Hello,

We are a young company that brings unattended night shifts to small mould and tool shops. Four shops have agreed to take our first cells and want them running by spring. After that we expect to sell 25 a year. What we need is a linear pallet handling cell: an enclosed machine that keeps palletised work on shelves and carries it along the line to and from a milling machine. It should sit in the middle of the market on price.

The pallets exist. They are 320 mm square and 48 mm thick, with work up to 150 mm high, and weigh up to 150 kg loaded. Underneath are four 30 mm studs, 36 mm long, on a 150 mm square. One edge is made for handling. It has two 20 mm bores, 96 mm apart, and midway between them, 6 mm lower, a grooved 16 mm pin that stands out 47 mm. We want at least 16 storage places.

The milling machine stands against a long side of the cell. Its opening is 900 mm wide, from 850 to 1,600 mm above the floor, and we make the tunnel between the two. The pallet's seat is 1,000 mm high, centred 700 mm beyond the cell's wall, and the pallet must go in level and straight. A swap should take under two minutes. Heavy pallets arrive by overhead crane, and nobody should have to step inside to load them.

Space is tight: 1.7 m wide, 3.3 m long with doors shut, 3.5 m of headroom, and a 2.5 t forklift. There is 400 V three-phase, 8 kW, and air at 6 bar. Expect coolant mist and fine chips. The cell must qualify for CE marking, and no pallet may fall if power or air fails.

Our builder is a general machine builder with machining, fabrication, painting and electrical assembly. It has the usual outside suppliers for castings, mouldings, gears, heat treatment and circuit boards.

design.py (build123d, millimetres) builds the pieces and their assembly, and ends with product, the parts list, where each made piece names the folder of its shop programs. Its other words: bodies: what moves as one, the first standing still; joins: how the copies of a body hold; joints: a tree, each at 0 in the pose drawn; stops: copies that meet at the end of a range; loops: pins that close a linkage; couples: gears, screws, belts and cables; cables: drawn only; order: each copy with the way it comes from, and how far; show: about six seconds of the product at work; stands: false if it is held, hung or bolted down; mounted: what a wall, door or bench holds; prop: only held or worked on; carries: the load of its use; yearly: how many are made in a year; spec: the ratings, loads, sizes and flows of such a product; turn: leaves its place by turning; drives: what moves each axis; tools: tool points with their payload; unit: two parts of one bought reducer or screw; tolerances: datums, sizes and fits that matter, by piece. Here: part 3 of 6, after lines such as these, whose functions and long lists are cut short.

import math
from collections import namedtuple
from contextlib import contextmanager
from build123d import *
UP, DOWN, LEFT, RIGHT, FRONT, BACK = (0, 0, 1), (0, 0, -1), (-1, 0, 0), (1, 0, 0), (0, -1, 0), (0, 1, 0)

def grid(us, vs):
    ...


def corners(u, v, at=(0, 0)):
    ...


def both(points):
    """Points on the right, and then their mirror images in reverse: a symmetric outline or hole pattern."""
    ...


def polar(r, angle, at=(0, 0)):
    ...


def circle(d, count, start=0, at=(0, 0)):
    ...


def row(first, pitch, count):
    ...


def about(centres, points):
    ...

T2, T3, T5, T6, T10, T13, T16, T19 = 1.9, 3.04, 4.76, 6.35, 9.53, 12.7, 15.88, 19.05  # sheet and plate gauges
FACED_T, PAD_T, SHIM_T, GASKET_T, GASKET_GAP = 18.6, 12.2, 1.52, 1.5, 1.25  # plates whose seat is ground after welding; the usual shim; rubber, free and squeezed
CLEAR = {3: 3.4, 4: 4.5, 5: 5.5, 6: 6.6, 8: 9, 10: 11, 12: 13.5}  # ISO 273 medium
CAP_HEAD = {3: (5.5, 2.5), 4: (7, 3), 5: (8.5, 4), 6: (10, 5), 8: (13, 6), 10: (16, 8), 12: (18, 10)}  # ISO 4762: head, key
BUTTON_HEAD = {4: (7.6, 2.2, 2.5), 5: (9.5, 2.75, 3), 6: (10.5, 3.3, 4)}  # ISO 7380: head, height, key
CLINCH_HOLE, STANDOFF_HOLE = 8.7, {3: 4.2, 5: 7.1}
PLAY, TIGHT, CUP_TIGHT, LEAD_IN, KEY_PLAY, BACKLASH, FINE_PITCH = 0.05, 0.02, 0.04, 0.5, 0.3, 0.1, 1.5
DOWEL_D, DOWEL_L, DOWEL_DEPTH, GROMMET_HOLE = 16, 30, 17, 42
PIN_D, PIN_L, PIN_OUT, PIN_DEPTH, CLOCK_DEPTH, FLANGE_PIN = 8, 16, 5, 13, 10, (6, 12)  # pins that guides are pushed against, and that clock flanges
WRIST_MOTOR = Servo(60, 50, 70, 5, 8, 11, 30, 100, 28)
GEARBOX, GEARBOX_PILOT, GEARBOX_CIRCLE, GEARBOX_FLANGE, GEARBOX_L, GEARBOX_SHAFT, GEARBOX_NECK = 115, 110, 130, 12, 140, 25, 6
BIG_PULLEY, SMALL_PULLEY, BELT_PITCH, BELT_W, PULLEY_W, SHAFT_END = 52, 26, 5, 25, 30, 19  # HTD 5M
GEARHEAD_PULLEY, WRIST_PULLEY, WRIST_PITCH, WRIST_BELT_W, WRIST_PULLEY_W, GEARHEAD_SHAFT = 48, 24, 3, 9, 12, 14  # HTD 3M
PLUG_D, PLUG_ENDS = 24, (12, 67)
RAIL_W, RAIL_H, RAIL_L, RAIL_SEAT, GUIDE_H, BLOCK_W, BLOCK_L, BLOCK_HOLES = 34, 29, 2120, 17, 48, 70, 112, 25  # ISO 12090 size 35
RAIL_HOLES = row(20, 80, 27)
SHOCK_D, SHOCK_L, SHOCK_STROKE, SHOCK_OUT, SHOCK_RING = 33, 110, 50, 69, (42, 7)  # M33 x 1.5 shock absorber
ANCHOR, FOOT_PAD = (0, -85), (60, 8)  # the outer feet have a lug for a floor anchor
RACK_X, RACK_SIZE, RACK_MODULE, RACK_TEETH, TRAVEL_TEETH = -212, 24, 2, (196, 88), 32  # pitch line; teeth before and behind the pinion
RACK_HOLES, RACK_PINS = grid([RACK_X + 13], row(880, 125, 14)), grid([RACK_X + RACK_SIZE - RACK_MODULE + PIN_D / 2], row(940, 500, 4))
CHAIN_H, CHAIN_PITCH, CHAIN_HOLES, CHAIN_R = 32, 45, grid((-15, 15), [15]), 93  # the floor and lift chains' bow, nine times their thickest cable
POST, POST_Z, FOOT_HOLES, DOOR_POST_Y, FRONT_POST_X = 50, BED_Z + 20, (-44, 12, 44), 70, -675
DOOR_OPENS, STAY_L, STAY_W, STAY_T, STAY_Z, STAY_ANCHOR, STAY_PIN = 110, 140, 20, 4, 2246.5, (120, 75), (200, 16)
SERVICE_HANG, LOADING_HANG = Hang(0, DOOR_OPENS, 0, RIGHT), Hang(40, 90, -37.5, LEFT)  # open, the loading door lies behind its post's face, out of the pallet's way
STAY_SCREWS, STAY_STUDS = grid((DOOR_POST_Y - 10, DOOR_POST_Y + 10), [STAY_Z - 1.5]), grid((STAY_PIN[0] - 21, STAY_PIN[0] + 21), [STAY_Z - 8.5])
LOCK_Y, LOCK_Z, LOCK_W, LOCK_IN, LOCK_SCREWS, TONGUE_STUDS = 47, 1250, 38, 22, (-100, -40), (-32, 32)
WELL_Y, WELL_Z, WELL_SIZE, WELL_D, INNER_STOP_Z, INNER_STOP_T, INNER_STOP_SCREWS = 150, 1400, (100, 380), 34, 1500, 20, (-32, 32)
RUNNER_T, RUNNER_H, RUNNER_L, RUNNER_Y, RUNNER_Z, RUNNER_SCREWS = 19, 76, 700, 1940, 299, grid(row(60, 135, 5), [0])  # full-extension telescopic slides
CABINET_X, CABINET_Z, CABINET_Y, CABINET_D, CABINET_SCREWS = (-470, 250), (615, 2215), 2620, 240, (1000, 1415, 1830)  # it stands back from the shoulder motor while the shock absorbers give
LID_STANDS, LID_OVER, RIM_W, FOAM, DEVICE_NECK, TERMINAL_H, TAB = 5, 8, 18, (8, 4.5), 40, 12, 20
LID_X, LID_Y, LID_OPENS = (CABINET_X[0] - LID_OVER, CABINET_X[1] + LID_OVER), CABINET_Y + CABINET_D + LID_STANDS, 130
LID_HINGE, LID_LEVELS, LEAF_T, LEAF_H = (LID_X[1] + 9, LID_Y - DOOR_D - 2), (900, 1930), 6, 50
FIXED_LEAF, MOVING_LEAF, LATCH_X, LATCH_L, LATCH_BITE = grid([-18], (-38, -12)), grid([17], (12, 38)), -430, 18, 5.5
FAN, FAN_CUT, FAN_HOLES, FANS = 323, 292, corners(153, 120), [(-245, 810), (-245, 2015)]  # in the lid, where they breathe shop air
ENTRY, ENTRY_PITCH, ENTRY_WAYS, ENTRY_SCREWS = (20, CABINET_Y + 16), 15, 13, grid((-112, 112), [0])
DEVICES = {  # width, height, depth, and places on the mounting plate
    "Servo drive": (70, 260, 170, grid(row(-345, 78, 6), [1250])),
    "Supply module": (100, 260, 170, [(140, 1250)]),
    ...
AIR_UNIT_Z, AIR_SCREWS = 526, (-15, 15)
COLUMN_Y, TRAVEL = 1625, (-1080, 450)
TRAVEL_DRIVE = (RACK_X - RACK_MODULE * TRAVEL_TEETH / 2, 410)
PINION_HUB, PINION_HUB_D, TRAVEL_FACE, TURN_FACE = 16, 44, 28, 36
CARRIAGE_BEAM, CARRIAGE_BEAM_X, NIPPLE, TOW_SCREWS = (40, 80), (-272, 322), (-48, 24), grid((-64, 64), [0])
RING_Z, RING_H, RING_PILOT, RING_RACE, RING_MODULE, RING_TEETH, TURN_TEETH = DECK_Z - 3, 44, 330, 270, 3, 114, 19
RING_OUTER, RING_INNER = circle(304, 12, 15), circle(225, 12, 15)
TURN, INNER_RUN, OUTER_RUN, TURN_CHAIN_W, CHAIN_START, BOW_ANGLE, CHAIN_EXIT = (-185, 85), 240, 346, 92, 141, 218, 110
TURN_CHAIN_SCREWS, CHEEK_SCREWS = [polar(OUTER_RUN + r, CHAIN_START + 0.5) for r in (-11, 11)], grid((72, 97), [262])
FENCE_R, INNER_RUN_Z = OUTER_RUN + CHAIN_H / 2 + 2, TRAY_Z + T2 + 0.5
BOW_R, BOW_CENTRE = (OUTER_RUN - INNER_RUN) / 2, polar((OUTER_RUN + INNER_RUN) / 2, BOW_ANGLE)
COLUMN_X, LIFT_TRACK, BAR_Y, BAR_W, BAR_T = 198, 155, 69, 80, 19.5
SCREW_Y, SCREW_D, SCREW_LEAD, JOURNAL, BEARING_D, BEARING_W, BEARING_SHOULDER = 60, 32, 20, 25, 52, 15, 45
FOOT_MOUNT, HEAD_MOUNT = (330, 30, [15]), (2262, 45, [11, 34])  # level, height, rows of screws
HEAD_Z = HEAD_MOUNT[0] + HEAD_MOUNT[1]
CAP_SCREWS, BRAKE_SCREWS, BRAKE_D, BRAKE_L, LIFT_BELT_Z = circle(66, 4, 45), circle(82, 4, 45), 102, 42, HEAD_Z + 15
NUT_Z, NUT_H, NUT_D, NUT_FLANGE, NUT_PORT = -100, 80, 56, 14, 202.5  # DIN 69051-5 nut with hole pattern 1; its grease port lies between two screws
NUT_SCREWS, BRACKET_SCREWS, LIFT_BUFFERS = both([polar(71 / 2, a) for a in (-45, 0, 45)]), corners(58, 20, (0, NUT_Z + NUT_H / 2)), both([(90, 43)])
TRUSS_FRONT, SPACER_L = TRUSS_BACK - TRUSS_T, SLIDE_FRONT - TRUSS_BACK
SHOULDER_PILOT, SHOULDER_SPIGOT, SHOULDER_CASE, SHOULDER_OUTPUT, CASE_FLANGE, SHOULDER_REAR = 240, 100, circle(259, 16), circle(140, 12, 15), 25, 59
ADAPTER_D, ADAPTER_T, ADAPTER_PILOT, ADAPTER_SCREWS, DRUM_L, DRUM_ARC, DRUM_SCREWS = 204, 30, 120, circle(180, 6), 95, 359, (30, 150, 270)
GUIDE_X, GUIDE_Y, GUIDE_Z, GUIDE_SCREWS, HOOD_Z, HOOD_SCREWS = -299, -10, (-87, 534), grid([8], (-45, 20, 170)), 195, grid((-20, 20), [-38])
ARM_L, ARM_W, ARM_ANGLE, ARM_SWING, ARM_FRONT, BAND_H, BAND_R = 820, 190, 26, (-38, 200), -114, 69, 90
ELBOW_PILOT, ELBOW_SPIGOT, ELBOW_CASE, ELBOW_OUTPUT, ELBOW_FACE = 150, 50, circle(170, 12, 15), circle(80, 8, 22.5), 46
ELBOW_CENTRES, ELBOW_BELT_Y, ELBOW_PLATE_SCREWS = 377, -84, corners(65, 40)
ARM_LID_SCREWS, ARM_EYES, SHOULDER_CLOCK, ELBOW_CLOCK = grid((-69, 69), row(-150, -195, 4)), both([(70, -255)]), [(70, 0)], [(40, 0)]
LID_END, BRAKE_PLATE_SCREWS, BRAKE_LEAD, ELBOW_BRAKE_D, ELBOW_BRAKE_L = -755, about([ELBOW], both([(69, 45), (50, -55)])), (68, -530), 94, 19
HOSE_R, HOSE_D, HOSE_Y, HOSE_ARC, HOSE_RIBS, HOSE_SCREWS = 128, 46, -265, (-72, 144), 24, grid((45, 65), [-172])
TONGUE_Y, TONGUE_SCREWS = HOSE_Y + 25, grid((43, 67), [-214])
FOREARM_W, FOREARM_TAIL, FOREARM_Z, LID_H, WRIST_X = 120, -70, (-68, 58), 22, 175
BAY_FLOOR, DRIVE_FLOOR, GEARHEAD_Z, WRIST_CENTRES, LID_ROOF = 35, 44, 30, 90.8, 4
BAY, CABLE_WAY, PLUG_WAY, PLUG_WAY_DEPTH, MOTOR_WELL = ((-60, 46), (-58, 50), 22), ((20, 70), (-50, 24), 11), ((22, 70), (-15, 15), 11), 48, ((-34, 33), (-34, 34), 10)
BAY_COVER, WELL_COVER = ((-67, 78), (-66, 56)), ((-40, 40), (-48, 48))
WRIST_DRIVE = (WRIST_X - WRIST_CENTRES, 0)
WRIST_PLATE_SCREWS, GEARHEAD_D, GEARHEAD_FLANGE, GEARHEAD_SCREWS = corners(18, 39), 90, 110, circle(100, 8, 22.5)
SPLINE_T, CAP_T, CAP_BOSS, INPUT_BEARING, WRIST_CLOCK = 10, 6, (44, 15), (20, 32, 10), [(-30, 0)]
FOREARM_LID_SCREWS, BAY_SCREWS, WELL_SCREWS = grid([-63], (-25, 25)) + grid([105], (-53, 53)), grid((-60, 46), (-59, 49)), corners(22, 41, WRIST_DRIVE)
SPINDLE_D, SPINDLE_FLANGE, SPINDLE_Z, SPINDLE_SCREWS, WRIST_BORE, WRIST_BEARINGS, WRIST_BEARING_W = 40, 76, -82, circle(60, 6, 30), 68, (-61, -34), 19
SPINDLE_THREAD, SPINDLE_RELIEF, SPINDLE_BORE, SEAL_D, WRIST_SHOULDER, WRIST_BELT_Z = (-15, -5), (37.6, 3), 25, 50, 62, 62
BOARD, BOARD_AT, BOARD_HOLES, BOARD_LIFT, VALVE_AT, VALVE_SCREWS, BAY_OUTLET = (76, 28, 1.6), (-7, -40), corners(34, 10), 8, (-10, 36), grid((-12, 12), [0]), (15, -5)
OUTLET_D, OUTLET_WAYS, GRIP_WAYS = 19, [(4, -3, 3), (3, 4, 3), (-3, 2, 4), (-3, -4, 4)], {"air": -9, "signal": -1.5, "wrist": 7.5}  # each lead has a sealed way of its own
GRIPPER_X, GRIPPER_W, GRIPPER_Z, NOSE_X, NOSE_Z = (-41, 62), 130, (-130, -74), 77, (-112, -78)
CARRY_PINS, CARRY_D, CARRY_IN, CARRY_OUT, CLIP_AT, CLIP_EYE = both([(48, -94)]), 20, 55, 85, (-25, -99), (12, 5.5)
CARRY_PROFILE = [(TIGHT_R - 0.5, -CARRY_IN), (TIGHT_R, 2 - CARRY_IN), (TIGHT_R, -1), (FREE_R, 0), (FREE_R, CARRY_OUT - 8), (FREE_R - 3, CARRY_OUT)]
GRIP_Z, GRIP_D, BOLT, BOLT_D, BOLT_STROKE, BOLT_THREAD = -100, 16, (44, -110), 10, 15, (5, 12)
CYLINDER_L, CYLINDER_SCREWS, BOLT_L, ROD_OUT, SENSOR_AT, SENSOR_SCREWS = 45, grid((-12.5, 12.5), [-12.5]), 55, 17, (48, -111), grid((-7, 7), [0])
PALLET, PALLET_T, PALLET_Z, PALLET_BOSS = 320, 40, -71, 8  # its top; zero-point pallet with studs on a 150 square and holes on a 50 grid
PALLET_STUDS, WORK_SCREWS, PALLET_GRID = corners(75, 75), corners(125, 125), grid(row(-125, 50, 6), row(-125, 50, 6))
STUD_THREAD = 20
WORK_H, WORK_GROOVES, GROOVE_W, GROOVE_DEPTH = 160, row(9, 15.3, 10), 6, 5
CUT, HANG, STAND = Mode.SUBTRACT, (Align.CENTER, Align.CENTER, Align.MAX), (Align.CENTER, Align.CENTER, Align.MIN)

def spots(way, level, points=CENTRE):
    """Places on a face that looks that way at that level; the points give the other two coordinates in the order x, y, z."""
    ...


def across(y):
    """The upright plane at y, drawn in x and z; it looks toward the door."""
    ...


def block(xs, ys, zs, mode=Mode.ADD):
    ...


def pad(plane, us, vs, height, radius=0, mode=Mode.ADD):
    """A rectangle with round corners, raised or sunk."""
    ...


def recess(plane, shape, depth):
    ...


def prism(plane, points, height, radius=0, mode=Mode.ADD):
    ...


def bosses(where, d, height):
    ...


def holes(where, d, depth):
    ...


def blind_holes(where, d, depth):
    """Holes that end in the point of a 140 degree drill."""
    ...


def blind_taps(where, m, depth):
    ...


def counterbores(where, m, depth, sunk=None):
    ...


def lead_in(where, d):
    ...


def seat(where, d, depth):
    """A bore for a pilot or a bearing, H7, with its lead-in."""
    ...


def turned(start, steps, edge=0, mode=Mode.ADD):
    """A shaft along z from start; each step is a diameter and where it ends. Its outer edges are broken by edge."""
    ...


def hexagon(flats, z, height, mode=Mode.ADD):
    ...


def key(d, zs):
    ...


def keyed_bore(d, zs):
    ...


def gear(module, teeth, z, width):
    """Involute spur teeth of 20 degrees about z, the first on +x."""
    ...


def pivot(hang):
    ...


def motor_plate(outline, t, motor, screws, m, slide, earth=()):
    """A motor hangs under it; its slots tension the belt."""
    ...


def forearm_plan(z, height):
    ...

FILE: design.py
def make_forearm():
    """A bay at the elbow for the board and valve, a well for the wrist motor, and the wrist's bores in the round nose."""
    (low, top), side, nose = FOREARM_Z, FOREARM_W / 2, [(WRIST_X, 0)]
    with BuildPart() as part:
        forearm_plan(low, top - low)
        recess(across(BAY_FLOOR), BAY, side + BAY_FLOOR)
        recess(across(PLUG_WAY[1][1]), CABLE_WAY, side + PLUG_WAY[1][1])  # the wrist motor's plug stands here, open to the bay
        recess(Plane.XY.offset(top - PLUG_WAY_DEPTH), PLUG_WAY, PLUG_WAY_DEPTH)  # and comes down this slot
        seat(spots(BACK, side), ELBOW_SPIGOT, 5)
        holes(spots(BACK, side, ELBOW_OUTPUT), CLEAR[10], side - BAY_FLOOR)
        blind_holes(spots(BACK, side, ELBOW_CLOCK), PIN_D, CLOCK_DEPTH)
        with BuildSketch(Plane.XY.offset(DRIVE_FLOOR)):
            with Locations(WRIST_DRIVE):
                RectangleRounded(74, 92, 10)
                Rectangle(WRIST_CENTRES, 50, align=(Align.MIN, Align.CENTER))
            with Locations(*nose):
                Circle(GEARHEAD_FLANGE / 2 + 1.5)
        extrude(amount=top - DRIVE_FLOOR, mode=CUT)
        recess(Plane((*WRIST_DRIVE, low)), MOTOR_WELL, DRIVE_FLOOR - low)
        holes(spots(UP, DRIVE_FLOOR, nose), GEARHEAD_FLANGE, DRIVE_FLOOR - GEARHEAD_Z)
        seat(spots(UP, GEARHEAD_Z, nose), GEARHEAD_D, GEARHEAD_Z - SPINDLE_THREAD[0])
        seat(spots(UP, SPINDLE_THREAD[0], nose), WRIST_BORE - CUP_TIGHT, WRIST_BEARING_W)
        seat(spots(DOWN, low, nose), WRIST_BORE - CUP_TIGHT, WRIST_BEARINGS[0] + WRIST_BEARING_W - low)
        holes(spots(DOWN, low, nose), WRIST_SHOULDER, top - low)
        blind_taps(spots(UP, GEARHEAD_Z, about(nose, GEARHEAD_SCREWS)), 5, 12)
        blind_taps(spots(UP, DRIVE_FLOOR, about([WRIST_DRIVE], WRIST_PLATE_SCREWS)), 4, 12)
        blind_taps(spots(UP, top, FOREARM_LID_SCREWS) + spots(FRONT, -side, BAY_SCREWS) + spots(DOWN, low, WELL_SCREWS), 4, 10)
        holes(spots(DOWN, low, [BAY_OUTLET]), OUTLET_D, 12)
    return part.part


def make_gearhead_cap():
    """It clamps the circular spline, keeps the grease in, and holds the bearing that takes the belt's pull off the wave generator."""
    _, outside, width = INPUT_BEARING
    with BuildPart() as part:
        turned(0, [(GEARHEAD_FLANGE - PLAY, CAP_T), CAP_BOSS], LEAD_IN)
        seat(spots(DOWN, 0), outside - TIGHT / 2, width)
        holes(spots(DOWN, 0), outside - 4, CAP_BOSS[1])
        holes(spots(DOWN, 0, GEARHEAD_SCREWS), CLEAR[5], CAP_T)
    return part.part


def make_forearm_lid():
    """It is bedded in flange sealant."""
    with BuildPart() as part:
        forearm_plan(0, LID_H)
        with BuildSketch(), Locations((WRIST_X - WRIST_CENTRES / 2, 0)):
            SlotCenterToCenter(WRIST_CENTRES, 60)
        extrude(amount=LID_H - LID_ROOF, mode=CUT)
        pad(Plane.XY, (-52, 44), (-48, 48), LID_H - LID_ROOF, 12, CUT)
        counterbores(spots(UP, LID_H, FOREARM_LID_SCREWS), 4, LID_H)
    return part.part


def make_bay_cover():
    """The forearm goes into the machine, so it has no vents: the wrist motor sheds its heat through the aluminium."""
    with BuildPart() as part:
        pad(across(T2), *BAY_COVER, T2, 6)
        holes(spots(FRONT, 0), GROMMET_HOLE, T2)
        holes(spots(FRONT, 0, BAY_SCREWS + about([VALVE_AT], VALVE_SCREWS)), CLEAR[4], T2)
        holes(spots(FRONT, 0, about([BOARD_AT], BOARD_HOLES)), STANDOFF_HOLE[3], T2)
    return part.part


def make_bay_gasket():
    with BuildPart() as part:
        pad(across(0), *BAY_COVER, GASKET_T, 6)
        for opening in (BAY, CABLE_WAY):
            recess(across(0), opening, GASKET_T)
        holes(spots(BACK, 0, BAY_SCREWS), CLEAR[4], GASKET_T)
    return part.part


def make_well_cover():
    with BuildPart() as part:
        pad(Plane((*WRIST_DRIVE, 0)), *WELL_COVER, T2, 6)
        holes(spots(DOWN, 0, WELL_SCREWS), CLEAR[4], T2)
    return part.part


def make_well_gasket():
    with BuildPart() as part:
        pad(Plane((*WRIST_DRIVE, 0)), *WELL_COVER, GASKET_T, 6)
        recess(Plane((*WRIST_DRIVE, 0)), MOTOR_WELL, GASKET_T)
        holes(spots(DOWN, 0, WELL_SCREWS), CLEAR[4], GASKET_T)
    return part.part


def make_wrist_motor_plate():
    return motor_plate(both([(33, -44.5), (33, 44.5)]), T6, WRIST_MOTOR, WRIST_PLATE_SCREWS, 4, 0)


def make_gripper_board():
    with BuildPart() as part:
        pad(Plane.XY, (-BOARD[0] / 2, BOARD[0] / 2), (-BOARD[1] / 2, BOARD[1] / 2), BOARD[2])
        holes(spots(DOWN, 0, BOARD_HOLES), 3.2, BOARD[2])
    return part.part

def make_wrist_spindle():
    """Flange, seal land, bearing journal, thread relief and M40 x 1.5 for the locknut."""
    with BuildPart() as part:
        turned(SPINDLE_Z, [(SPINDLE_FLANGE - PLAY, SPINDLE_Z + 12), (SEAL_D, WRIST_BEARINGS[0]), (SPINDLE_D + TIGHT, SPINDLE_THREAD[0] - SPINDLE_RELIEF[1]), (SPINDLE_RELIEF[0], SPINDLE_THREAD[0]), (SPINDLE_D, SPINDLE_THREAD[1])], LEAD_IN)
        keyed_bore(SPINDLE_BORE, (SPINDLE_Z, SPINDLE_THREAD[1]))
        lead_in(spots(UP, SPINDLE_THREAD[1]), SPINDLE_BORE)
        holes(spots(DOWN, SPINDLE_Z, SPINDLE_SCREWS), 8, 12)
        holes(spots(DOWN, SPINDLE_Z, WRIST_CLOCK), FLANGE_PIN[0], 12)
    return part.part


def make_gripper():
    """The pallet coupling: two pins carry the pallet, and a bolt locks its gripping pin."""
    (low, top), side = GRIPPER_Z, GRIPPER_W / 2
    with BuildPart() as part:
        pad(Plane.XY.offset(low), (GRIPPER_X[0], NOSE_X), (-side, side), top - low, 3)
        block((GRIPPER_X[1], NOSE_X), (-side, side), (low, NOSE_Z[0]), CUT)
        block((GRIPPER_X[1], NOSE_X), (-side, side), (NOSE_Z[1], top), CUT)
        seat(spots(UP, top), SPINDLE_FLANGE, top - SPINDLE_Z)
        counterbores(spots(DOWN, low, SPINDLE_SCREWS), 8, top - low)
        blind_holes(spots(UP, SPINDLE_Z, WRIST_CLOCK), FLANGE_PIN[0], FLANGE_PIN[1] / 2 + 2)
        blind_holes(spots(RIGHT, NOSE_X, CARRY_PINS), CARRY_D, CARRY_IN + 2)
        lead_in(spots(RIGHT, NOSE_X, CARRY_PINS), CARRY_D)
        blind_holes(spots(RIGHT, NOSE_X, [(0, GRIP_Z)]), GRIP_D + 0.5, 50)
        lead_in(spots(RIGHT, NOSE_X, [(0, GRIP_Z)]), GRIP_D + 0.5)
        blind_holes(spots(FRONT, -side, [BOLT]), BOLT_D, side + 14)
        lead_in(spots(FRONT, -side, [BOLT]), BOLT_D)
        blind_taps(spots(FRONT, -side, about([BOLT], CYLINDER_SCREWS)) + spots(BACK, side, about([SENSOR_AT], SENSOR_SCREWS)), 4, 12)
        blind_taps(spots(FRONT, -side, [CLIP_AT]) + spots(BACK, side, [CLIP_AT]), 4, 12)
    return part.part


def make_carrying_pin():
    """Pressed into the gripper 0.045 tight; its hardened, tapered nose finds the pallet."""
    with BuildPart() as part:
        with BuildSketch(Plane.XZ):
            Polygon((0, -CARRY_IN), *CARRY_PROFILE, (0, CARRY_OUT), align=None)
        revolve(axis=Axis.Z)
    return part.part


def make_lock_bolt():
    with BuildPart() as part:
        turned(0, [(BOLT_D - PLAY, BOLT_L)], 1)
        blind_taps(spots(DOWN, 0), *BOLT_THREAD)
    return part.part


# ======== The load, a bought pallet with a workpiece; z = 0 is the pallet's top
STUD_TAPS, GRIP_TAP, WORK_TAPS = spots(DOWN, -PALLET_T - PALLET_BOSS, PALLET_STUDS), spots(LEFT, -PALLET / 2, [(0, GRIP_Z - PALLET_Z)]), spots(DOWN, 0, WORK_SCREWS)


def make_pallet():
    half, under = PALLET / 2, -PALLET_T - PALLET_BOSS
    with BuildPart() as part:
        pad(Plane.XY.offset(-PALLET_T), (-half, half), (-half, half), PALLET_T, 12)
        block((-110, 110), (-half, half), (under, -PALLET_T))
        for y in (-half, half):
            pad(Plane((0, y, under)), (-50, 50), (-16, 16), 35, 12, CUT)  # finger recesses
        holes(spots(DOWN, under, [p for p in PALLET_GRID if p not in PALLET_STUDS + WORK_SCREWS]), 10.5, -under)
        blind_taps(STUD_TAPS, 12, 26)
        counterbores(spots(DOWN, -PALLET_T, WORK_SCREWS), 10, PALLET_T)
        pins = spots(LEFT, -half, about([(0, -PALLET_Z)], CARRY_PINS))
        blind_holes(pins, CARRY_D, CARRY_OUT + 3)
        lead_in(pins, CARRY_D)
        blind_taps(GRIP_TAP, 10, 24)
    return part.part


def make_pallet_stud():
    with BuildPart() as part:
        turned(-STUD_THREAD, [(12, -4), (9.4, 0), (30, 22), (14, 29), (20, 36)], 1)
        holes(spots(RIGHT, 15, [(0, 11)]), 6.5, 30)  # for a tommy bar
    return part.part


def make_gripping_pin():
    """The lock bolt crosses its groove."""
    groove = NOSE_X - BOLT[0]
    with BuildPart() as part:
        turned(-STUD_THREAD, [(10, -3), (7.7, 0), (GRIP_D, groove - 5.3), (9, groove + 5.3), (GRIP_D, groove + 14)], 1)
        holes(spots(RIGHT, GRIP_D / 2, [(0, 12)]), 4.5, GRIP_D)  # for a tommy bar
    return part.part


def make_workpiece():
    half = PALLET / 2
    with BuildPart() as part:
        pad(Plane.XY, (-half, half), (-half, half), WORK_H)
        with BuildSketch(*(Plane.XY.offset(z) for z in WORK_GROOVES)):
            Rectangle(PALLET, PALLET)
            RectangleRounded(PALLET - 2 * GROOVE_DEPTH, PALLET - 2 * GROOVE_DEPTH, 2, mode=CUT)
        extrude(amount=GROOVE_W, mode=CUT)
        blind_taps(WORK_TAPS, 10, 25)
    return part.part


# ======== Standard parts
def make_cap_screw(m, length):
    head, socket = CAP_HEAD[m]
    with BuildPart() as part:
        turned(-length, [(m, 0), (head, m)], min(0.12 * m, 0.6))
        hexagon(socket, 0.45 * m, m, CUT)
    return part.part


def make_button_screw(m, length):
    head, height, socket = BUTTON_HEAD[m]
    with BuildPart() as part:
        turned(-length, [(m, 1)], min(0.12 * m, 0.6))
        with BuildSketch(Plane.XZ):
            with BuildLine():
                Polyline((0.24 * head, height), (0, height), (0, 0), (head / 2, 0), (head / 2, 0.15 * height))
                RadiusArc((head / 2, 0.15 * height), (0.24 * head, height), -head / 2)
            make_face()
        revolve(axis=Axis.Z)
        hexagon(socket, 0.4 * height, height, CUT)
    return part.part


def make_set_screw(m, length):
    with BuildPart() as part:
        turned(-length, [(m, 0)], 0.1 * m)
        hexagon(m / 2, -0.4 * length, length, CUT)
    return part.part


def make_nut(m, flats, height):
    with BuildPart() as part:
        hexagon(flats, 0, height)
        holes(spots(DOWN, 0), m, height)
    return part.part


def make_ring(start, steps, bore=0, edge=0):
    """Any plain round bought part: dowel, stud, bush, seal, grommet, buffer, foot or button."""
    with BuildPart() as part:
        turned(start, steps, edge)
        if bore:
            holes(spots(DOWN, start), bore, steps[-1][1] - start)
    return part.part


def make_locknut(m, d, height):
    with BuildPart() as part:
        turned(0, [(d, height)], 1.5)
        holes(spots(DOWN, 0), m, height)
        with PolarLocations(d / 2, 4):
            Box(4, 5, height, align=STAND, mode=CUT)
    return part.part


def make_anchor_foot():
    """Its stud turns in a pad with a lug."""
    with BuildPart() as part:
        turned(0, [FOOT_PAD, (16, 52)], 1)
        with BuildSketch(), Locations((0, ANCHOR[1] / 2)):
            SlotCenterToCenter(-ANCHOR[1], 40, rotation=90)
        extrude(amount=FOOT_PAD[1])
        holes(spots(DOWN, 0, [ANCHOR]), CLEAR[12], FOOT_PAD[1])
    return part.part


def make_shock_absorber():
    """z = 0 is the face of the end stop; two rings lock it there."""
    nose = SHOCK_RING[1] + 1
    return make_ring(nose - SHOCK_L, [(SHOCK_D, nose), (12, nose + SHOCK_STROKE + 1), (25, SHOCK_OUT)], edge=0.5)  # its rod is drawn out, in one with its body


def room(start, steps):
    """The cavity in which such a shaft runs."""
    sizes = [d for d, _ in steps] + [0]
    turned(start - PLAY, [(d + PLAY, end + (PLAY if d > following else -PLAY)) for (d, end), following in zip(steps, sizes[1:])], mode=CUT)


def race(d, width):
    """The outside of an inner ring, with its rolling elements as a ridge."""
    return 0, [(d, 0.3 * width), (d + 5, 0.7 * width), (d, width)]


def make_outer_ring(d, outside, width):
    with BuildPart() as part:
        turned(0, [(outside, width)], LEAD_IN)
        room(*race(d, width))
    return part.part


# ======== Bought guides and drives
RAIL_SECTION = both([(RAIL_W / 2, 0), (RAIL_W / 2, -9), (12, -14), (12, -19), (RAIL_W / 2, -23), (RAIL_W / 2, -27), (15, -RAIL_H)])
BLOCK_TAPS = spots(FRONT, -GUIDE_H, corners(BLOCK_HOLES, BLOCK_HOLES))


def make_rail():
    with BuildPart() as part:
        prism(Plane.XY, RAIL_SECTION, RAIL_L)
        counterbores(spots(FRONT, -RAIL_H, grid([0], RAIL_HOLES)), 8, RAIL_H, RAIL_H - RAIL_SEAT)
    return part.part


def make_guide_block():
    with BuildPart() as part:
        block((-BLOCK_W / 2, BLOCK_W / 2), (-GUIDE_H, -7.5), (-40, 40))
        block((1 - BLOCK_W / 2, BLOCK_W / 2 - 1), (1 - GUIDE_H, -7.5), (-BLOCK_L / 2, BLOCK_L / 2))  # end caps and wipers
        with BuildSketch():
            Polygon(*RAIL_SECTION, align=None)
            offset(amount=PLAY, kind=Kind.INTERSECTION)
        extrude(amount=BLOCK_L, both=True, mode=CUT)
        holes(BLOCK_TAPS, 8, 12)
    return part.part


def make_rack():
    """x = 0 is the pitch line, y = 0 the gap in which the pinion stands."""
    pitch, m, flank = math.pi * RACK_MODULE, RACK_MODULE, math.tan(math.radians(20))
    tooth = [(1.25 * m, pitch / 4 - 1.25 * m * flank), (-m, pitch / 4 + m * flank), (-m, 0.75 * pitch - m * flank), (1.25 * m, 0.75 * pitch + 1.25 * m * flank)]
    teeth = about(grid([0], row(-RACK_TEETH[0] * pitch, pitch, sum(RACK_TEETH))), tooth)
    with BuildPart() as part:
        prism(Plane.XY, [*teeth, (RACK_SIZE - m, teeth[-1][1]), (RACK_SIZE - m, teeth[0][1])], RACK_SIZE)
        counterbores(spots(UP, RACK_SIZE, about([(-RACK_X, -COLUMN_Y - TRAVEL_DRIVE[1])], RACK_HOLES)), 6, RACK_SIZE)
    return part.part


def rotor_steps(motor):
    """From the back: encoder disc, brake disc, magnets, front journal, shaft."""
    size, journal, at = motor.frame, motor.shaft + 4, lambda share: -round(share * motor.length)
    return at(0.95), [(0.4 * size, at(0.92)), (journal, at(0.82)), (0.6 * size, at(0.76)), (journal, at(0.66)), (0.5 * size, at(0.18)), (journal, 2), (motor.shaft, motor.stub)]


def plug_spot(motor, z):
    """A point on the axis of the motor's plug, z from the motor's back."""
    return -motor.frame / 2 - motor.plug + PLUG_D / 2, 0, z - motor.length


def make_servo(motor):
    half, screws = motor.frame / 2, circle(motor.circle, 4, 45)
    notch = half - screws[0][0] + CAP_HEAD[motor.screw][0] / 2 + 0.5
    with BuildPart() as part:
        pad(Plane.XY.offset(-motor.length), (-half, half), (-half, half), motor.length, motor.frame // 12)
        with BuildSketch(Plane.XY.offset(-motor.length)), Locations(*corners(half, half)):
            RectangleRounded(2 * notch, 2 * notch, CAP_HEAD[motor.screw][0] / 2)
        extrude(amount=motor.length - motor.flange, mode=CUT)
        turned(-1, [(motor.pilot - PLAY, 3)], LEAD_IN)
        with Locations(plug_spot(motor, PLUG_ENDS[0])):
            Cylinder(PLUG_D / 2, PLUG_ENDS[1] - PLUG_ENDS[0], align=STAND)
        block((plug_spot(motor, 0)[0], 0), (-10, 10), (PLUG_ENDS[0] + 10 - motor.length, PLUG_ENDS[1] - 10 - motor.length))
        holes(spots(UP, 0, screws), CLEAR[motor.screw], motor.flange)
        room(*rotor_steps(motor))
    return part.part


def make_rotor(motor):
    with BuildPart() as part:
        turned(*rotor_steps(motor), LEAD_IN)
        key(motor.shaft, (0.4 * motor.stub, motor.stub - 2))
    return part.part


GEARBOX_OUTPUT = (-78, [(90, -40), (35, GEARBOX_NECK), (GEARBOX_SHAFT, 50)])  # planet carrier, journal, shaft
GEARBOX_INPUT = (6 - GEARBOX_L, [(42, -80), (16, -55)])  # clamp hub, sun wheel


def gearbox_taps(motor):
    return spots(DOWN, -GEARBOX_L, circle(motor.circle, 4))


def make_gearbox(motor):
    """The motor's flange stands at 45 degrees, so that a straight driver reaches the screws below it."""
    screws = circle(GEARBOX_CIRCLE, 4, 45)
    with BuildPart() as part:
        turned(-GEARBOX_L, [(108, -GEARBOX_FLANGE), (GEARBOX_PILOT - PLAY, 4)], LEAD_IN)
        pad(Plane.XY.offset(-GEARBOX_FLANGE), (-GEARBOX / 2, GEARBOX / 2), (-GEARBOX / 2, GEARBOX / 2), GEARBOX_FLANGE, 10)
        pad(Plane((0, 0, -GEARBOX_L), x_dir=(1, 1, 0)), *[(-motor.frame / 2, motor.frame / 2)] * 2, 22, motor.frame // 12)
        holes(spots(DOWN, -GEARBOX_L, screws), 20, 22)
        holes(spots(UP, 0, screws), CLEAR[8], GEARBOX_FLANGE)
        seat(spots(DOWN, -GEARBOX_L), motor.pilot, 4)
        holes(spots(DOWN, -GEARBOX_L), 36, 8)
        holes(gearbox_taps(motor), motor.screw, 22)
        room(*GEARBOX_OUTPUT)
        room(*GEARBOX_INPUT)
    return part.part


def make_gearbox_output():
    with BuildPart() as part:
        turned(*GEARBOX_OUTPUT, LEAD_IN)
        key(GEARBOX_SHAFT, (10, 46))
        room(*GEARBOX_INPUT)
    return part.part


def make_input_gear(shape, motor, face):
    """A reducer's first wheel, whose hub is keyed and clamped to the motor's shaft."""
    with BuildPart() as part:
        turned(*shape, LEAD_IN)
        keyed_bore(motor.shaft, sorted((face, face - math.copysign(motor.stub + 1, face))))
    return part.part


RING_INNER_SHAPE = (6, [(RING_RACE - PLAY, 17), (RING_RACE + 10, 27), (RING_RACE - PLAY, RING_H)])
RING_TAPS, RING_TOP = spots(UP, RING_H, RING_INNER), 38


def make_slewing_outer():
    with BuildPart() as part:
        turned(0, [(RING_PILOT - 0.2, 6)], LEAD_IN)
        gear(RING_MODULE, RING_TEETH, 5, RING_TOP - 5)
        room(*RING_INNER_SHAPE)
        counterbores(spots(UP, RING_TOP, RING_OUTER), 10, RING_TOP)
    return part.part


def make_slewing_inner():
    with BuildPart() as part:
        turned(*RING_INNER_SHAPE, LEAD_IN)
        holes(spots(UP, RING_H), 190, RING_H)
        holes(RING_TAPS, 12, 26)
    return part.part


FOOT_BEARING_Z = FOOT_MOUNT[0] + 10


def make_ball_screw():
    with BuildPart() as part:
        turned(FOOT_MOUNT[0] - BRAKE_L, [(SHAFT_END, FOOT_BEARING_Z - 2), (JOURNAL, FOOT_BEARING_Z + BEARING_W), (SCREW_D, HEAD_Z - 2 * BEARING_W), (JOURNAL, LIFT_BELT_Z), (SHAFT_END, LIFT_BELT_Z + 48)], LEAD_IN)
        key(SHAFT_END, (FOOT_MOUNT[0] - 34, FOOT_MOUNT[0] - 8))
        key(SHAFT_END, (LIFT_BELT_Z + 4, LIFT_BELT_Z + 44))
    return part.part


def make_ball_nut():
    with BuildPart() as part:
        turned(2 - NUT_H, [(NUT_D - PLAY, 0), (86, NUT_FLANGE)], LEAD_IN)
        block((-43, 43), (-32.5, 32.5), (-NUT_H, NUT_FLANGE), Mode.INTERSECT)
        holes(spots(UP, NUT_FLANGE), SCREW_D + PLAY, NUT_H + NUT_FLANGE)
        holes(spots(UP, NUT_FLANGE, NUT_SCREWS), CLEAR[8], NUT_FLANGE)
    return part.part


BRAKE_DISC = (-BRAKE_L, [(32, -26), (70, -16), (32, -0.5)])


def make_screw_brake():
    with BuildPart() as part:
        turned(-BRAKE_L, [(BRAKE_D, 0)], 1)
        room(*BRAKE_DISC)
        holes(spots(UP, 0), 36, 2)
        holes(spots(UP, 0, BRAKE_SCREWS), CLEAR[5], BRAKE_L)
    return part.part


def make_brake_disc(shape):
    with BuildPart() as part:
        turned(*shape)
        keyed_bore(SHAFT_END, (shape[0], 0))
    return part.part


ELBOW_DISC, ELBOW_BRAKE_TAPS = (-ELBOW_BRAKE_L, [(32, -12), (70, -7), (32, -0.5)]), spots(UP, 0, BRAKE_SCREWS)


def make_elbow_brake():
    with BuildPart() as part:
        turned(-ELBOW_BRAKE_L, [(ELBOW_BRAKE_D, 0)], 1)
        room(*ELBOW_DISC)
        holes(spots(UP, 0), 36, 2)
        holes(ELBOW_BRAKE_TAPS, 5, 12)
    return part.part


SHOULDER_FACE = TRUSS_FRONT - ARM_FRONT
SHOULDER_CARRIER = (SHOULDER_FACE - 5, [(SHOULDER_SPIGOT - PLAY, SHOULDER_FACE), (200, -5), (215, 15), (200, 36)])
SHOULDER_INPUT = (0, [(26, 25), (48, 80)])
SHOULDER_TAPS, ADAPTER_TAPS = spots(DOWN, SHOULDER_FACE, SHOULDER_OUTPUT), spots(UP, SHOULDER_REAR, ADAPTER_SCREWS)
ELBOW_CARRIER = (-14, [(120, 5), (134, 20), (120, ELBOW_FACE), (ELBOW_SPIGOT - PLAY, ELBOW_FACE + 4)])
ELBOW_INPUT = (-92, [(SHAFT_END, ARM_FRONT - ELBOW_BELT_Y), (30, -8), (40, 4), (30, 15)])
ELBOW_TAPS = spots(UP, ELBOW_FACE, ELBOW_OUTPUT)
SHOULDER_PIN, ELBOW_PIN = spots(DOWN, SHOULDER_FACE, SHOULDER_CLOCK), spots(UP, ELBOW_FACE, ELBOW_CLOCK)


def make_shoulder_reducer():
    with BuildPart() as part:
        turned(-18, [(SHOULDER_PILOT - PLAY, 0), (280, CASE_FLANGE), (226, SHOULDER_REAR)], 1)
        room(*SHOULDER_CARRIER)
        room(*SHOULDER_INPUT)
        seat(spots(UP, SHOULDER_REAR), ADAPTER_PILOT, 5)
        holes(spots(UP, CASE_FLANGE, SHOULDER_CASE), CLEAR[10], CASE_FLANGE)
        holes(ADAPTER_TAPS, 8, 18)
    return part.part


def make_elbow_reducer():
    with BuildPart() as part:
        turned(-26, [(ELBOW_PILOT - PLAY, 0), (ARM_W, CASE_FLANGE), (146, 38)], 1)
        room(*ELBOW_CARRIER)
        room(*ELBOW_INPUT)
        holes(spots(UP, CASE_FLANGE, ELBOW_CASE), CLEAR[8], CASE_FLANGE)
    return part.part


def make_carrier(shape, wheel, taps, m, clock):
    """A cycloidal reducer's output flange, with its main bearings."""
    with BuildPart() as part:
        turned(*shape, LEAD_IN)
        room(*wheel)
        holes(taps, m, 2 * m)
        holes(clock, PIN_D, CLOCK_DEPTH)
    return part.part


def make_keyed_shaft(shape, d, zs, hollow=None):
    with BuildPart() as part:
        turned(*shape, LEAD_IN)
        key(d, zs)
        if hollow:
            room(*hollow)
    return part.part


FLEXSPLINE = (-90, [(SPINDLE_BORE, -34.5), (35, -28), (80, SPLINE_T - 1)])  # the cup and its bolted stub shaft as one
WAVE_GENERATOR = (-12, [(72, SPLINE_T - 3), (23, SPLINE_T), (INPUT_BEARING[0], WRIST_BELT_Z - WRIST_PULLEY_W / 2 - GEARHEAD_Z), (GEARHEAD_SHAFT, 44)])


def make_gearhead():
    """The circular spline of a size 32 component set: the forearm is its housing."""
    with BuildPart() as part:
        turned(-10, [(GEARHEAD_D - 1, 0), (GEARHEAD_FLANGE - PLAY, SPLINE_T)], LEAD_IN)
        room(*FLEXSPLINE)
        room(*WAVE_GENERATOR)
        holes(spots(UP, SPLINE_T, GEARHEAD_SCREWS), CLEAR[5], SPLINE_T)
    return part.part


def pulley_radius(teeth, pitch):
    return teeth * pitch / math.pi / 2 - 0.115 * pitch


def make_pulley(teeth, pitch, width, bore, hub, hub_length, m, rims):
    r = pulley_radius(teeth, pitch)
    with BuildPart() as part:
        with BuildSketch():
            Circle(r)
            with PolarLocations(r - 0.1 * pitch, teeth, 180 / teeth):
                Circle(0.3 * pitch, mode=CUT)
        extrude(amount=width)
        bosses(spots(UP, width), hub, hub_length)
        if rims:
            bosses(spots(UP, 0) + spots(DOWN, width), 2 * r + pitch, 1)
        keyed_bore(bore, (0, width + hub_length))
        holes(spots(LEFT, -hub / 2, [(0, width + hub_length / 2)]), m, hub / 2)
    return part.part


def make_belt(big, small, pitch, centres, width):
    """The back of a toothed belt, from a pulley at the origin to one along +y."""
    a, b = pulley_radius(big, pitch), pulley_radius(small, pitch)
    lean = math.degrees(math.asin((a - b) / centres))
    with BuildPart() as part:
        for back, mode in ((0.3 * pitch, Mode.ADD), (0, CUT)):
            near, far = both([polar(a + back, lean)]), both([polar(b + back, lean, (0, centres))])
            with BuildSketch():
                with BuildLine():
                    ThreePointArc(near[1], (0, -a - back), near[0])
                    Line(near[0], far[0])
                    ThreePointArc(far[0], (0, centres + b + back), far[1])
                    Line(far[1], near[1])
                make_face()
            extrude(amount=width / 2, both=True, mode=mode)
    return part.part


PISTON = (-ROD_OUT - 9, [(5, -ROD_OUT), (8, 8), (20, 16)])


def make_lock_cylinder():
    with BuildPart() as part:
        pad(Plane.XY, (-18, 18), (-18, 18), CYLINDER_L, 4)
        turned(0, [(8 + PLAY, 8), (20 + PLAY, 16 + BOLT_STROKE)], mode=CUT)
        holes(spots(UP, CYLINDER_L), 22, 2)
        holes(spots(DOWN, 0, CYLINDER_SCREWS), CLEAR[4], CYLINDER_L)
    return part.part


# ======== Bought chains and fittings
def make_chain(links, width, flange=False):
    """A straight run of energy chain along z with its floor at y = 0, screwed down by its first link or by a flange on its end."""
    length, inner = links * CHAIN_PITCH, width / 2 - 5  # each chain is one piece from end to end; its rolling links are left out, and their cables drawn
    with BuildPart() as part:
        with BuildSketch(Plane.YZ.offset(inner), Plane.YZ.offset(-width / 2)):
            with Locations(*grid([CHAIN_H / 2], row(CHAIN_PITCH / 2, CHAIN_PITCH, links))):
                RectangleRounded(CHAIN_H, CHAIN_PITCH - 1, 7)
            with Locations((CHAIN_H / 2, length / 2)):
                Rectangle(CHAIN_H / 2, length)
        extrude(amount=5)
        with Locations(*((0, y, z) for y, z in grid((1.5, CHAIN_H - 1.5), row(1.5 * CHAIN_PITCH, CHAIN_PITCH, links - 1)))):
            Box(2 * inner, 3, 18)
        if flange:
            block((-74, 74), (0, CHAIN_H), (0, 8))
            block((-inner, inner), (3, CHAIN_H - 3), (0, 8), CUT)
            holes(TOW_TAPS, 5, 8)
        else:
            block((-inner, inner), (0, 5), (8, 30))
            holes(spots(FRONT, 0, CHAIN_HOLES), CLEAR[6], 5)
    return part.part


TOW_TAPS, TURN_CHAIN_TAPS = spots(DOWN, 0, about([(0, CHAIN_H / 2)], TOW_SCREWS)), spots(DOWN, 0, TURN_CHAIN_SCREWS)


def links_on_edge(path, links):
    """Energy chain that lies on its side along a path, with so many pairs of cross bars from its start on."""
    with BuildSketch(Plane.XY, Plane.XY.offset(TURN_CHAIN_W - 5)) as sides:
        SlotArc(path, CHAIN_H)
    extrude(sides.sketch, 5, dir=UP)
    for along in row(CHAIN_PITCH / 2, CHAIN_PITCH, links):
        with Locations(Plane(path @ (along / path.length), x_dir=path % (along / path.length))), Locations(*grid([0], (2 - CHAIN_H / 2, CHAIN_H / 2 - 2))):
            Box(18, 3, TURN_CHAIN_W, align=STAND)


def make_turn_chain():
    """The outer run, screwed to the tray by its first link."""
    with BuildLine() as run:
        CenterArc((0, 0), OUTER_RUN, CHAIN_START, BOW_ANGLE - CHAIN_START)
    with BuildPart() as part:
        links_on_edge(run.wire(), 10)
        holes(TURN_CHAIN_TAPS, 5, 5)
    return part.part


def make_turn_chain_end():
    """Half of the bow and the inner run, screwed to the column's cheek by its last link."""
    cheek, inside = -COLUMN_X - T16, 3 - CHAIN_H / 2
    with BuildLine() as run:
        ThreePointArc(*(polar(BOW_R, BOW_ANGLE + angle, BOW_CENTRE) for angle in (80, 130, 180)))
        ThreePointArc(*(polar(INNER_RUN, angle) for angle in (BOW_ANGLE, 200, 180)))
        Line((-INNER_RUN, 0), (-INNER_RUN, CHAIN_EXIT))
    with BuildPart() as part:
        links_on_edge(run.wire(), 7)
        block((-INNER_RUN - inside, cheek), (60, CHAIN_EXIT), (60, TURN_CHAIN_W))
        holes(spots(RIGHT, cheek, about([(0, -INNER_RUN_Z)], CHEEK_SCREWS)), CLEAR[6], CHAIN_H / 2)
    return part.part


def make_ribbed_hose():
    """The turn of round energy chain that lies on the drum, with its end clamp on the arm."""
    start, end = HOSE_ARC  # it winds on and off as the arm swings, but is drawn rigid with the arm
    foot, step = HOSE_Y - TONGUE_Y, (end - start) / HOSE_RIBS
    with BuildPart() as part:
        with BuildSketch(Plane.XZ.rotated((0, 0, start))), Locations((HOSE_R, 0)):
            Circle(HOSE_D / 2 - 3)
            Circle(HOSE_D / 2 - 5, mode=CUT)
        revolve(axis=Axis.Z, revolution_arc=end - start)
        with BuildSketch(*(Plane.XZ.rotated((0, 0, a)) for a in row(start + step / 2, step, HOSE_RIBS))), Locations((HOSE_R, 0)):
            Circle(HOSE_D / 2 - 0.5)
            Circle(HOSE_D / 2 - 4, mode=CUT)
        extrude(amount=6.5, both=True)
        block((35, 75), (-182, -106), (foot, foot + 4))
        holes(spots(DOWN, foot, HOSE_SCREWS), CLEAR[6], 4)
    return part.part


def grommet_shape(t):
    return -t - 2, [(GROMMET_HOLE + 3, -t), (GROMMET_HOLE, 0), (GROMMET_HOLE + 6, 2)]


def make_cord_grip():
    with BuildPart() as part:
        turned(*grommet_shape(T2))
        for name, x in GRIP_WAYS.items():
            holes(spots(UP, 5, [(x, 0)]), LOOM[name][0], 10)
    return part.part


def make_outlet_seal():
    wall = BAY[1][0] - FOREARM_Z[0]
    with BuildPart() as part:
        turned(-2, [(OUTLET_D + 4, 0), (OUTLET_D, wall), (OUTLET_D + 1, wall + 2)])
        for x, y, d in OUTLET_WAYS:
            holes(spots(DOWN, -2, [(x, y)]), d, wall + 4)
    return part.part


def make_cable_clip():
    """A P-clip; its eye lies along x, beside the screw."""
    r = CLIP_EYE[1]
    with BuildPart() as part:
        block((-5, 5), (-5, CLIP_EYE[0]), (0, 2))
        bosses(spots(RIGHT, -5, [CLIP_EYE]), 2 * r - 0.2, 10)
        holes(spots(RIGHT, 5, [CLIP_EYE]), 8, 10)
        holes(spots(UP, 2), CLEAR[4], 2)
    return part.part


def make_hose_elbow():
    with BuildPart() as part:
        for r, depth, mode in ((30, 66, Mode.ADD), (27.5, 63, CUT)):
            with BuildSketch():
                Circle(r)
                Rectangle(2 * r, 30.5, align=(Align.CENTER, Align.MAX))
            extrude(amount=depth, mode=mode)
        block((-30, 30), (-46, -27), (0, 4))
        holes(spots(UP, 4, HOOD_SCREWS), CLEAR[6], 4)
    return part.part


FAN_TAPS = spots(DOWN, 0, FAN_HOLES)


def make_filter(fan):
    with BuildPart() as part:
        pad(Plane.XY, (-FAN / 2, FAN / 2), (-FAN / 2, FAN / 2), 12, 5)
        pad(Plane.XY.offset(-25), (-145, 145), (-145, 145), 25, 5)
        with Locations(*((0, y, 12) for y in row(-144, 18, 17))):
            Box(285, 7, 10, align=HANG, mode=CUT)
        if fan:
            bosses(spots(DOWN, -25), 230, 90)
        holes(spots(UP, 3), 220, 120)
        holes(FAN_TAPS, 4, 10)
    return part.part


def make_device(name):
    """A cabinet unit with two fixing tabs, a terminal strip below and a display window."""
    w, h, d, _ = DEVICES[name]
    with BuildPart() as part:
        pad(Plane.XY, (-w / 2, w / 2), (-h / 2, h / 2), d, 3)
        block((-15, 15), (-h / 2 - TAB - 8, h / 2 + TAB + 8), (0, 3))
        block((8 - w / 2, w / 2 - 8), (h / 2, h / 2 + TERMINAL_H), (35, 65))
        block((8 - w / 2, w / 2 - 8), (15 - h / 2, 50 - h / 2), (d - 2, d), CUT)
        holes(spots(UP, 3, grid([0], (-h / 2 - TAB, h / 2 + TAB))), CLEAR[5], 3)
    return part.part


ENTRY_TAPS, ENTRY_HOLES = spots(UP, 0, ENTRY_SCREWS), row(-ENTRY_PITCH * (ENTRY_WAYS - 1) / 2, ENTRY_PITCH, ENTRY_WAYS)


def make_cable_entry():
    with BuildPart() as part:
        pad(Plane.XY.offset(-14), (-122, 122), (-18, 18), 14, 6)
        holes(spots(UP, 0, grid(ENTRY_HOLES, [0])), 13, 14)
        holes(ENTRY_TAPS, 5, 14)
    return part.part


def make_interlock():
    """x = 0 is the jamb, z = 0 the magnet that holds the door's tongue."""
    with BuildPart() as part:
        pad(Plane.YZ.offset(-LOCK_W), (LOCK_Y, LOCK_Y + 46), (-120, 25), LOCK_W, 4)
        holes(spots(RIGHT, 0, grid([DOOR_POST_Y], LOCK_SCREWS)), CLEAR[6], LOCK_W)
    return part.part


def make_lock_tongue():
    with BuildPart() as part:
        block((-10, 10), (T2, T2 + 8), (-42, 42))
        block((-10, 10), (T2, LOCK_Y), (-15, 15))
        holes(spots(FRONT, T2, grid([0], TONGUE_STUDS)), CLEAR[5], 8)
    return part.part


def make_inner_stop():
    """An emergency stop in a slim box; z = 0 is its back."""
    with BuildPart() as part:
        pad(Plane.XY, (-20, 20), (-42, 42), INNER_STOP_T, 5)
        turned(INNER_STOP_T - 1, [(28, INNER_STOP_T + 18), (40, INNER_STOP_T + 32)], 1)
        holes(spots(DOWN, 0, grid([0], INNER_STOP_SCREWS)), CLEAR[6], INNER_STOP_T)
    return part.part


# A door stay is two links between a bracket on the post and a shoe on the door; z = 0 is the lower link's underside
def stay_angles(hang, opened):
    """The headings of the arm and of the link, with the door so far open."""
    span = Vector(polar(STAY_PIN[0] + hang.shoe - pivot(hang)[0], -opened, pivot(hang))) - Vector(STAY_ANCHOR)
    heading, knee = math.degrees(math.atan2(span.Y, span.X)), math.degrees(math.acos(span.length / 2 / STAY_L))
    return heading + knee, heading - knee


def stay_bar(z, length):
    with BuildSketch(Plane.XY.offset(z)) as sketch, Locations((length / 2, 0)):
        SlotCenterToCenter(length, STAY_W)
    extrude(sketch.sketch, STAY_T)


def rivet(way, level, at, through):
    bosses(spots(way, level, [at]), 8, through + 2 * PLAY)
    bosses(spots(way, level + sum(way) * (through + 2 * PLAY), [at]), 14, 1.5)

def make_stay_bracket():
    level, y = 2 * (STAY_T + PLAY), STAY_ANCHOR[1]
    with BuildPart() as part:
        pad(Plane.XY.offset(level), (0, STAY_ANCHOR[0] + 12), (y - 22, y + 13), STAY_T)
        block((0, STAY_T), (y - 22, y + 13), (-10, level))
        holes(spots(DOWN, level, [STAY_ANCHOR]), 8 + PLAY, STAY_T)
        holes(spots(LEFT, 0, about([(0, -STAY_Z)], STAY_SCREWS)), CLEAR[6], STAY_T)
    return part.part


def make_stay_arm():
    """The link meets the lug on its tip just before the stay is straight."""
    arm, link = stay_angles(SERVICE_HANG, DOOR_OPENS)
    level, lug = STAY_T + PLAY, polar(STAY_W / 2 + 3, link - arm + 90, polar(25, link - arm, (STAY_L, 0)))
    with BuildPart() as part:
        stay_bar(level, STAY_L + 28)
        rivet(UP, level + STAY_T, (0, 0), STAY_T)
        rivet(DOWN, level, (STAY_L, 0), STAY_T)
        bosses(spots(DOWN, level, [lug]), 6, STAY_T)
    return part.part


def make_stay_link():
    with BuildPart() as part:
        stay_bar(0, STAY_L)
        holes(spots(DOWN, 0, grid((0, STAY_L), [0])), 8 + PLAY, STAY_T)
    return part.part


def make_stay_shoe():
    x, y = STAY_PIN
    with BuildPart() as part:
        block((x - 30, x + 30), (T2, T2 + STAY_T), (-16.5, -PLAY))
        block((x - 8, x + 8), (T2, y + 8), (-16.5, -PLAY))
        rivet(UP, -PLAY, STAY_PIN, STAY_T)
        holes(spots(FRONT, T2, about([(0, -STAY_Z)], STAY_STUDS)), CLEAR[5], STAY_T)
    return part.part


# A telescopic slide's three members; x = 0 is the face of its beam. Each of the two outer ones has a lug in a slot of the middle one
RUNNER_WEB, RUNNER_LUG = 4, 8
OUTER_TAPS, INNER_TAPS = spots(LEFT, 0, RUNNER_SCREWS), spots(RIGHT, RUNNER_T, RUNNER_SCREWS)
MIDDLE_SECTION = [(5, 33), (9, 33), (11, 35), (13, 33), (18, 33), (18, 25), (16, 25), (14, 27), (12, 25), (8.5, 25)]  # the balls' rows as ridges


def runner_section(half):
    """A member from half of its section."""
    prism(across(RUNNER_L), [*half, *((x, -z) for x, z in reversed(half))], RUNNER_L)


def make_outer_runner():
    with BuildPart() as part:
        runner_section([(0, RUNNER_H / 2), (16, RUNNER_H / 2), *((x, z + PLAY) for x, z in [(16, 33), *MIDDLE_SECTION[3:0:-1], (RUNNER_WEB, 33)])])
        block((RUNNER_WEB, 8), (RUNNER_L - 10 - RUNNER_LUG, RUNNER_L - 10), (10, 18))
        holes(OUTER_TAPS, 6, RUNNER_WEB)
    return part.part


def make_middle_runner():
    with BuildPart() as part:
        runner_section(MIDDLE_SECTION)
        block((RUNNER_WEB, 9), (RUNNER_L / 2 - 10 - RUNNER_LUG, RUNNER_L - 10), (9, 19), CUT)
        block((RUNNER_WEB, 9), (10, RUNNER_L / 2 + 10 + RUNNER_LUG), (-19, -9), CUT)
    return part.part


def make_inner_runner():
    with BuildPart() as part:
        runner_section([(x, z - PLAY) for x, z in [(9, 25), *MIDDLE_SECTION[8:5:-1], (RUNNER_T, 25)]])
        block((5, 9), (10, 10 + RUNNER_LUG), (-18, -10))
        holes(INNER_TAPS, 6, 10)
    return part.part


# The cabinet's hinges, about their own axis, and its latches, with z = 0 on the lid's face
def hinge_leaf(zs, face, screws):
    """A knuckle, cranked to a leaf that lies on the sheet at face."""
    side = math.copysign(1, screws[0][0])
    bosses(spots(UP, zs[0]), 16, zs[1] - zs[0])
    block((face, 0), (side * 2, side * 7), zs)
    block((face, face + LEAF_T), (side * 2, screws[0][0] + side * 11), zs)
    holes(spots(LEFT, face, screws), CLEAR[6], LEAF_T)


def make_fixed_leaf():
    with BuildPart() as part:
        hinge_leaf((-LEAF_H, 0), CABINET_X[1] - LID_HINGE[0], FIXED_LEAF)
        bosses(spots(UP, 0), 8, LEAF_H + 2 * PLAY)
        bosses(spots(UP, LEAF_H + 2 * PLAY), 12, 2)
        ahead = 90 - LID_OPENS  # where the lid's flange points when it meets the stop, under the moving leaf
        stop = polar(14, ahead, polar(LID_X[1] - LID_HINGE[0] + 2.5, -LID_OPENS))
        prism(Plane.XY.offset(-5), [polar(7, ahead + 90), stop, polar(7, ahead - 90)], 5)
        bosses(spots(UP, -5, [stop]), 5, 5)
    return part.part


def make_moving_leaf():
    with BuildPart() as part:
        hinge_leaf((PLAY, LEAF_H), LID_X[1] - LID_HINGE[0], MOVING_LEAF)
        holes(spots(UP, LEAF_H), 8 + PLAY, LEAF_H)
    return part.part


LATCH_INSERT, CAM_Z = (-LATCH_L - 0.5, [(12, 0), (18, 4)]), -LATCH_L - 4.5
LATCH_TAP = spots(DOWN, CAM_Z + 0.2)


def make_lid_latch():
    with BuildPart() as part:
        turned(-LATCH_L, [(22, 0), (28, 4)], LEAD_IN)
        room(*LATCH_INSERT)
    return part.part


def make_latch_insert():
    with BuildPart() as part:
        turned(*LATCH_INSERT)
        block((-4, 4), (-4, 4), (CAM_Z + 0.2, -LATCH_L))
        block((-4, 4), (-4, 4), (0.5, 4), CUT)  # for the cabinet key
        holes(LATCH_TAP, 6, 14)
    return part.part


def make_latch_cam():
    """Its ramps ride up behind the rim and draw the lid onto its gasket."""
    tip, rim = CABINET_X[0] + RIM_W - LATCH_BITE - LATCH_X, -LID_STANDS - T2
    with BuildPart() as part:
        block((tip, 8), (-8, 8), (CAM_Z, LATCH_INSERT[0]))
        prism(Plane.YZ.offset(tip), both([(8, CAM_Z), (8, rim - 3), (1, rim)]), LATCH_BITE + 3)
        block((-4.05, 4.05), (-4.05, 4.05), (CAM_Z, LATCH_INSERT[0]), CUT)
    return part.part


def make_lid_gasket():
    """It bears on the flat of the side rims, and on the edges of roof and floor."""
    (w, t), (left, right), (low, top) = FOAM, CABINET_X, CABINET_Z
    with BuildPart() as part:
        pad(across(0), (left + 2 * T2, right - 2 * T2), (low - 3, top + 3), t, 2)
        pad(across(0), (left + 2 * T2 + w, right - 2 * T2 - w), (low - 3 + w, top + 3 - w), t, 0, CUT)
    return part.part


def make_air_unit():
    """Shut-off valve, filter and regulator with gauge; z = 0 is its back."""
    with BuildPart() as part:
        pad(Plane.XY, (-35, 100), (-28, 28), 50, 6)
        bosses(spots(BACK, 28, grid((10, 65), [25])), 34, 48)
        bosses(spots(FRONT, -28, [(65, 25)]), 36, 70)
        bosses(spots(FRONT, -28, grid((-20, 25), [25])), 14, 22)
        bosses(spots(UP, 50, [(60, 0)]), 52, 22)
        holes(spots(UP, 72, [(60, 0)]), 44, 2)
        holes(spots(UP, 50, grid([0], AIR_SCREWS)), CLEAR[6], 50)
    return part.part


VALVE_TAPS = spots(DOWN, 0, VALVE_SCREWS)


def make_valve():
    with BuildPart() as part:
        pad(Plane.XY, (-20, 38), (-8, 8), 18, 2)
        holes(VALVE_TAPS, 4, 9)
    return part.part


def make_pallet_sensor():
    with BuildPart() as part:
        pad(Plane.XY, (-14, 27), (-22, 7), 8, 1)
        holes(spots(UP, 8, SENSOR_SCREWS), CLEAR[4], 8)
    return part.part


# ======== Assembly: every copy gets its place, its body and its step, in the order of fitting
places, bodies, joins, benches = {}, {"frame": []}, [], [[]]


def put(*parts, way=UP, travel=100, **how):
    """One step. Each part is (piece, body, place or places); gives the new copies' names."""
    names = []
    for piece, body, where in parts:
        for place in where if isinstance(where, list) else [where]:
            places.setdefault(piece, []).append(place)
            names.append(f"{piece}-{len(places[piece])}")
            bodies.setdefault(body, []).append(names[-1])
    benches[-1].append({"put": names, **(how or {"from": way, "travel": travel})})
    return names


@contextmanager
def bench(name, way=UP, travel=300, **how):
    """What is put within it is built aside, and then brought in as one."""
    benches.append([])
    yield
    steps = benches.pop()
    benches[-1] += [{"group": name, "steps": steps}, {"put": ["@" + name], **(how or {"from": way, "travel": travel})}]


def on(frame, *face):
    return [frame * spot for spot in spots(*face)]


def point(frame, at=(0, 0, 0)):
    return [round(v, 3) for v in (frame * Pos(*at)).position]


def toward(frame, way=UP):
    return [round(v, 6) for v in (frame * Pos(*way)).position - frame.position]


def screw(size, body, where, *moves):
    """In a tight place, moves lead from before the holes out into the open."""
    out = float(size.partition("x")[2] or 20) + 2
    if moves:
        return put((size, body, where), path=[toward(where[0], (0, 0, out)), *moves])
    return put((size, body, where), way=toward(where[0]), travel=out)


def screw_each(size, body, where, *moves):
    for at in where:
        screw(size, body, [at], *moves)


def join(how, names, others):
    """Joins each of names to the one other, or to the other that stands in the same place of its list."""
    joins.extend([name, others[k % len(others)], how] for k, name in enumerate(names))
    return names


def clinch(sheet, body, where):
    join("press", put(("Clinch nut", body, where), way=toward(where[0]), travel=10), sheet)


def pin(piece, body, where, out=PIN_OUT):
    join("press", put(("Locating pin", body, [at * Pos(0, 0, out - PIN_L) for at in where]), way=toward(where[0]), travel=20), piece)


def panel_devices(body, sheet_face):
    """Switches and sockets, each at its place on the outside of a sheet, with a ring nut behind."""
    first = next(iter(sheet_face.values()))
    put(*((name, body, at) for name, at in sheet_face.items()), way=toward(first))
    put(("Panel nut", body, [on(at, DOWN, -T2)[0] for at in sheet_face.values()]), way=toward(first, DOWN), travel=45)


def earth_screw(body, at):
    put(("Earth lug", body, at), way=toward(at), travel=10)
    screw("Cap screw M5x10", body, [at * Pos(0, 0, 2)])


def set_screw(m, length, body, hub, shaft, z):
    screw(f"Set screw M{m}x{length}", body, on(hub, LEFT, -shaft / 2 - length, [(0, z)]))


def servo(name, body, at, travel=80):
    return put((f"{name} motor", body, at), (f"{name} rotor", f"{name.lower()} rotor", at), way=toward(at, DOWN), travel=travel)


def servo_screws(motor, length, body, at):
    screw(f"Cap screw M{motor.screw}x{length}", body, on(at, DOWN, -motor.flange, circle(motor.circle, 4, 45)))


def pinion_drive(name, body, at, turn, motor, motor_at):
    """A planetary gearbox gets its pinion on the bench, is lowered into its pilot, and then takes its motor."""
    shaft, rotor = f"{name.lower()} pinion", f"{name.lower()} rotor"
    hub = at * Rot(0, 0, turn) * Pos(0, 0, GEARBOX_NECK)
    with bench(f"{name.lower()} gearbox"):
        unit = put((f"{name} gearbox", body, at), (f"{name} gearbox shaft", shaft, at * Rot(0, 0, turn)), (f"{name} sun wheel", rotor, motor_at * Pos(0, 0, GEARBOX_L)))
        put((f"{name} pinion", shaft, hub), way=DOWN)
        set_screw(6, 10, shaft, hub, GEARBOX_SHAFT, PINION_HUB / 2)
    screw("Cap screw M8x25", body, on(at, DOWN, -GEARBOX_FLANGE, circle(GEARBOX_CIRCLE, 4, 45)))
    join("clamp", unit[2:], servo(name, body, motor_at)[1:])
    servo_screws(motor, 25, body, motor_at)


WORLD, LAID, HALF_TURN = Location(), Rot(-90, 0, 0), Rot(0, 0, 180)
AXIS = Pos(0, COLUMN_Y, 0)
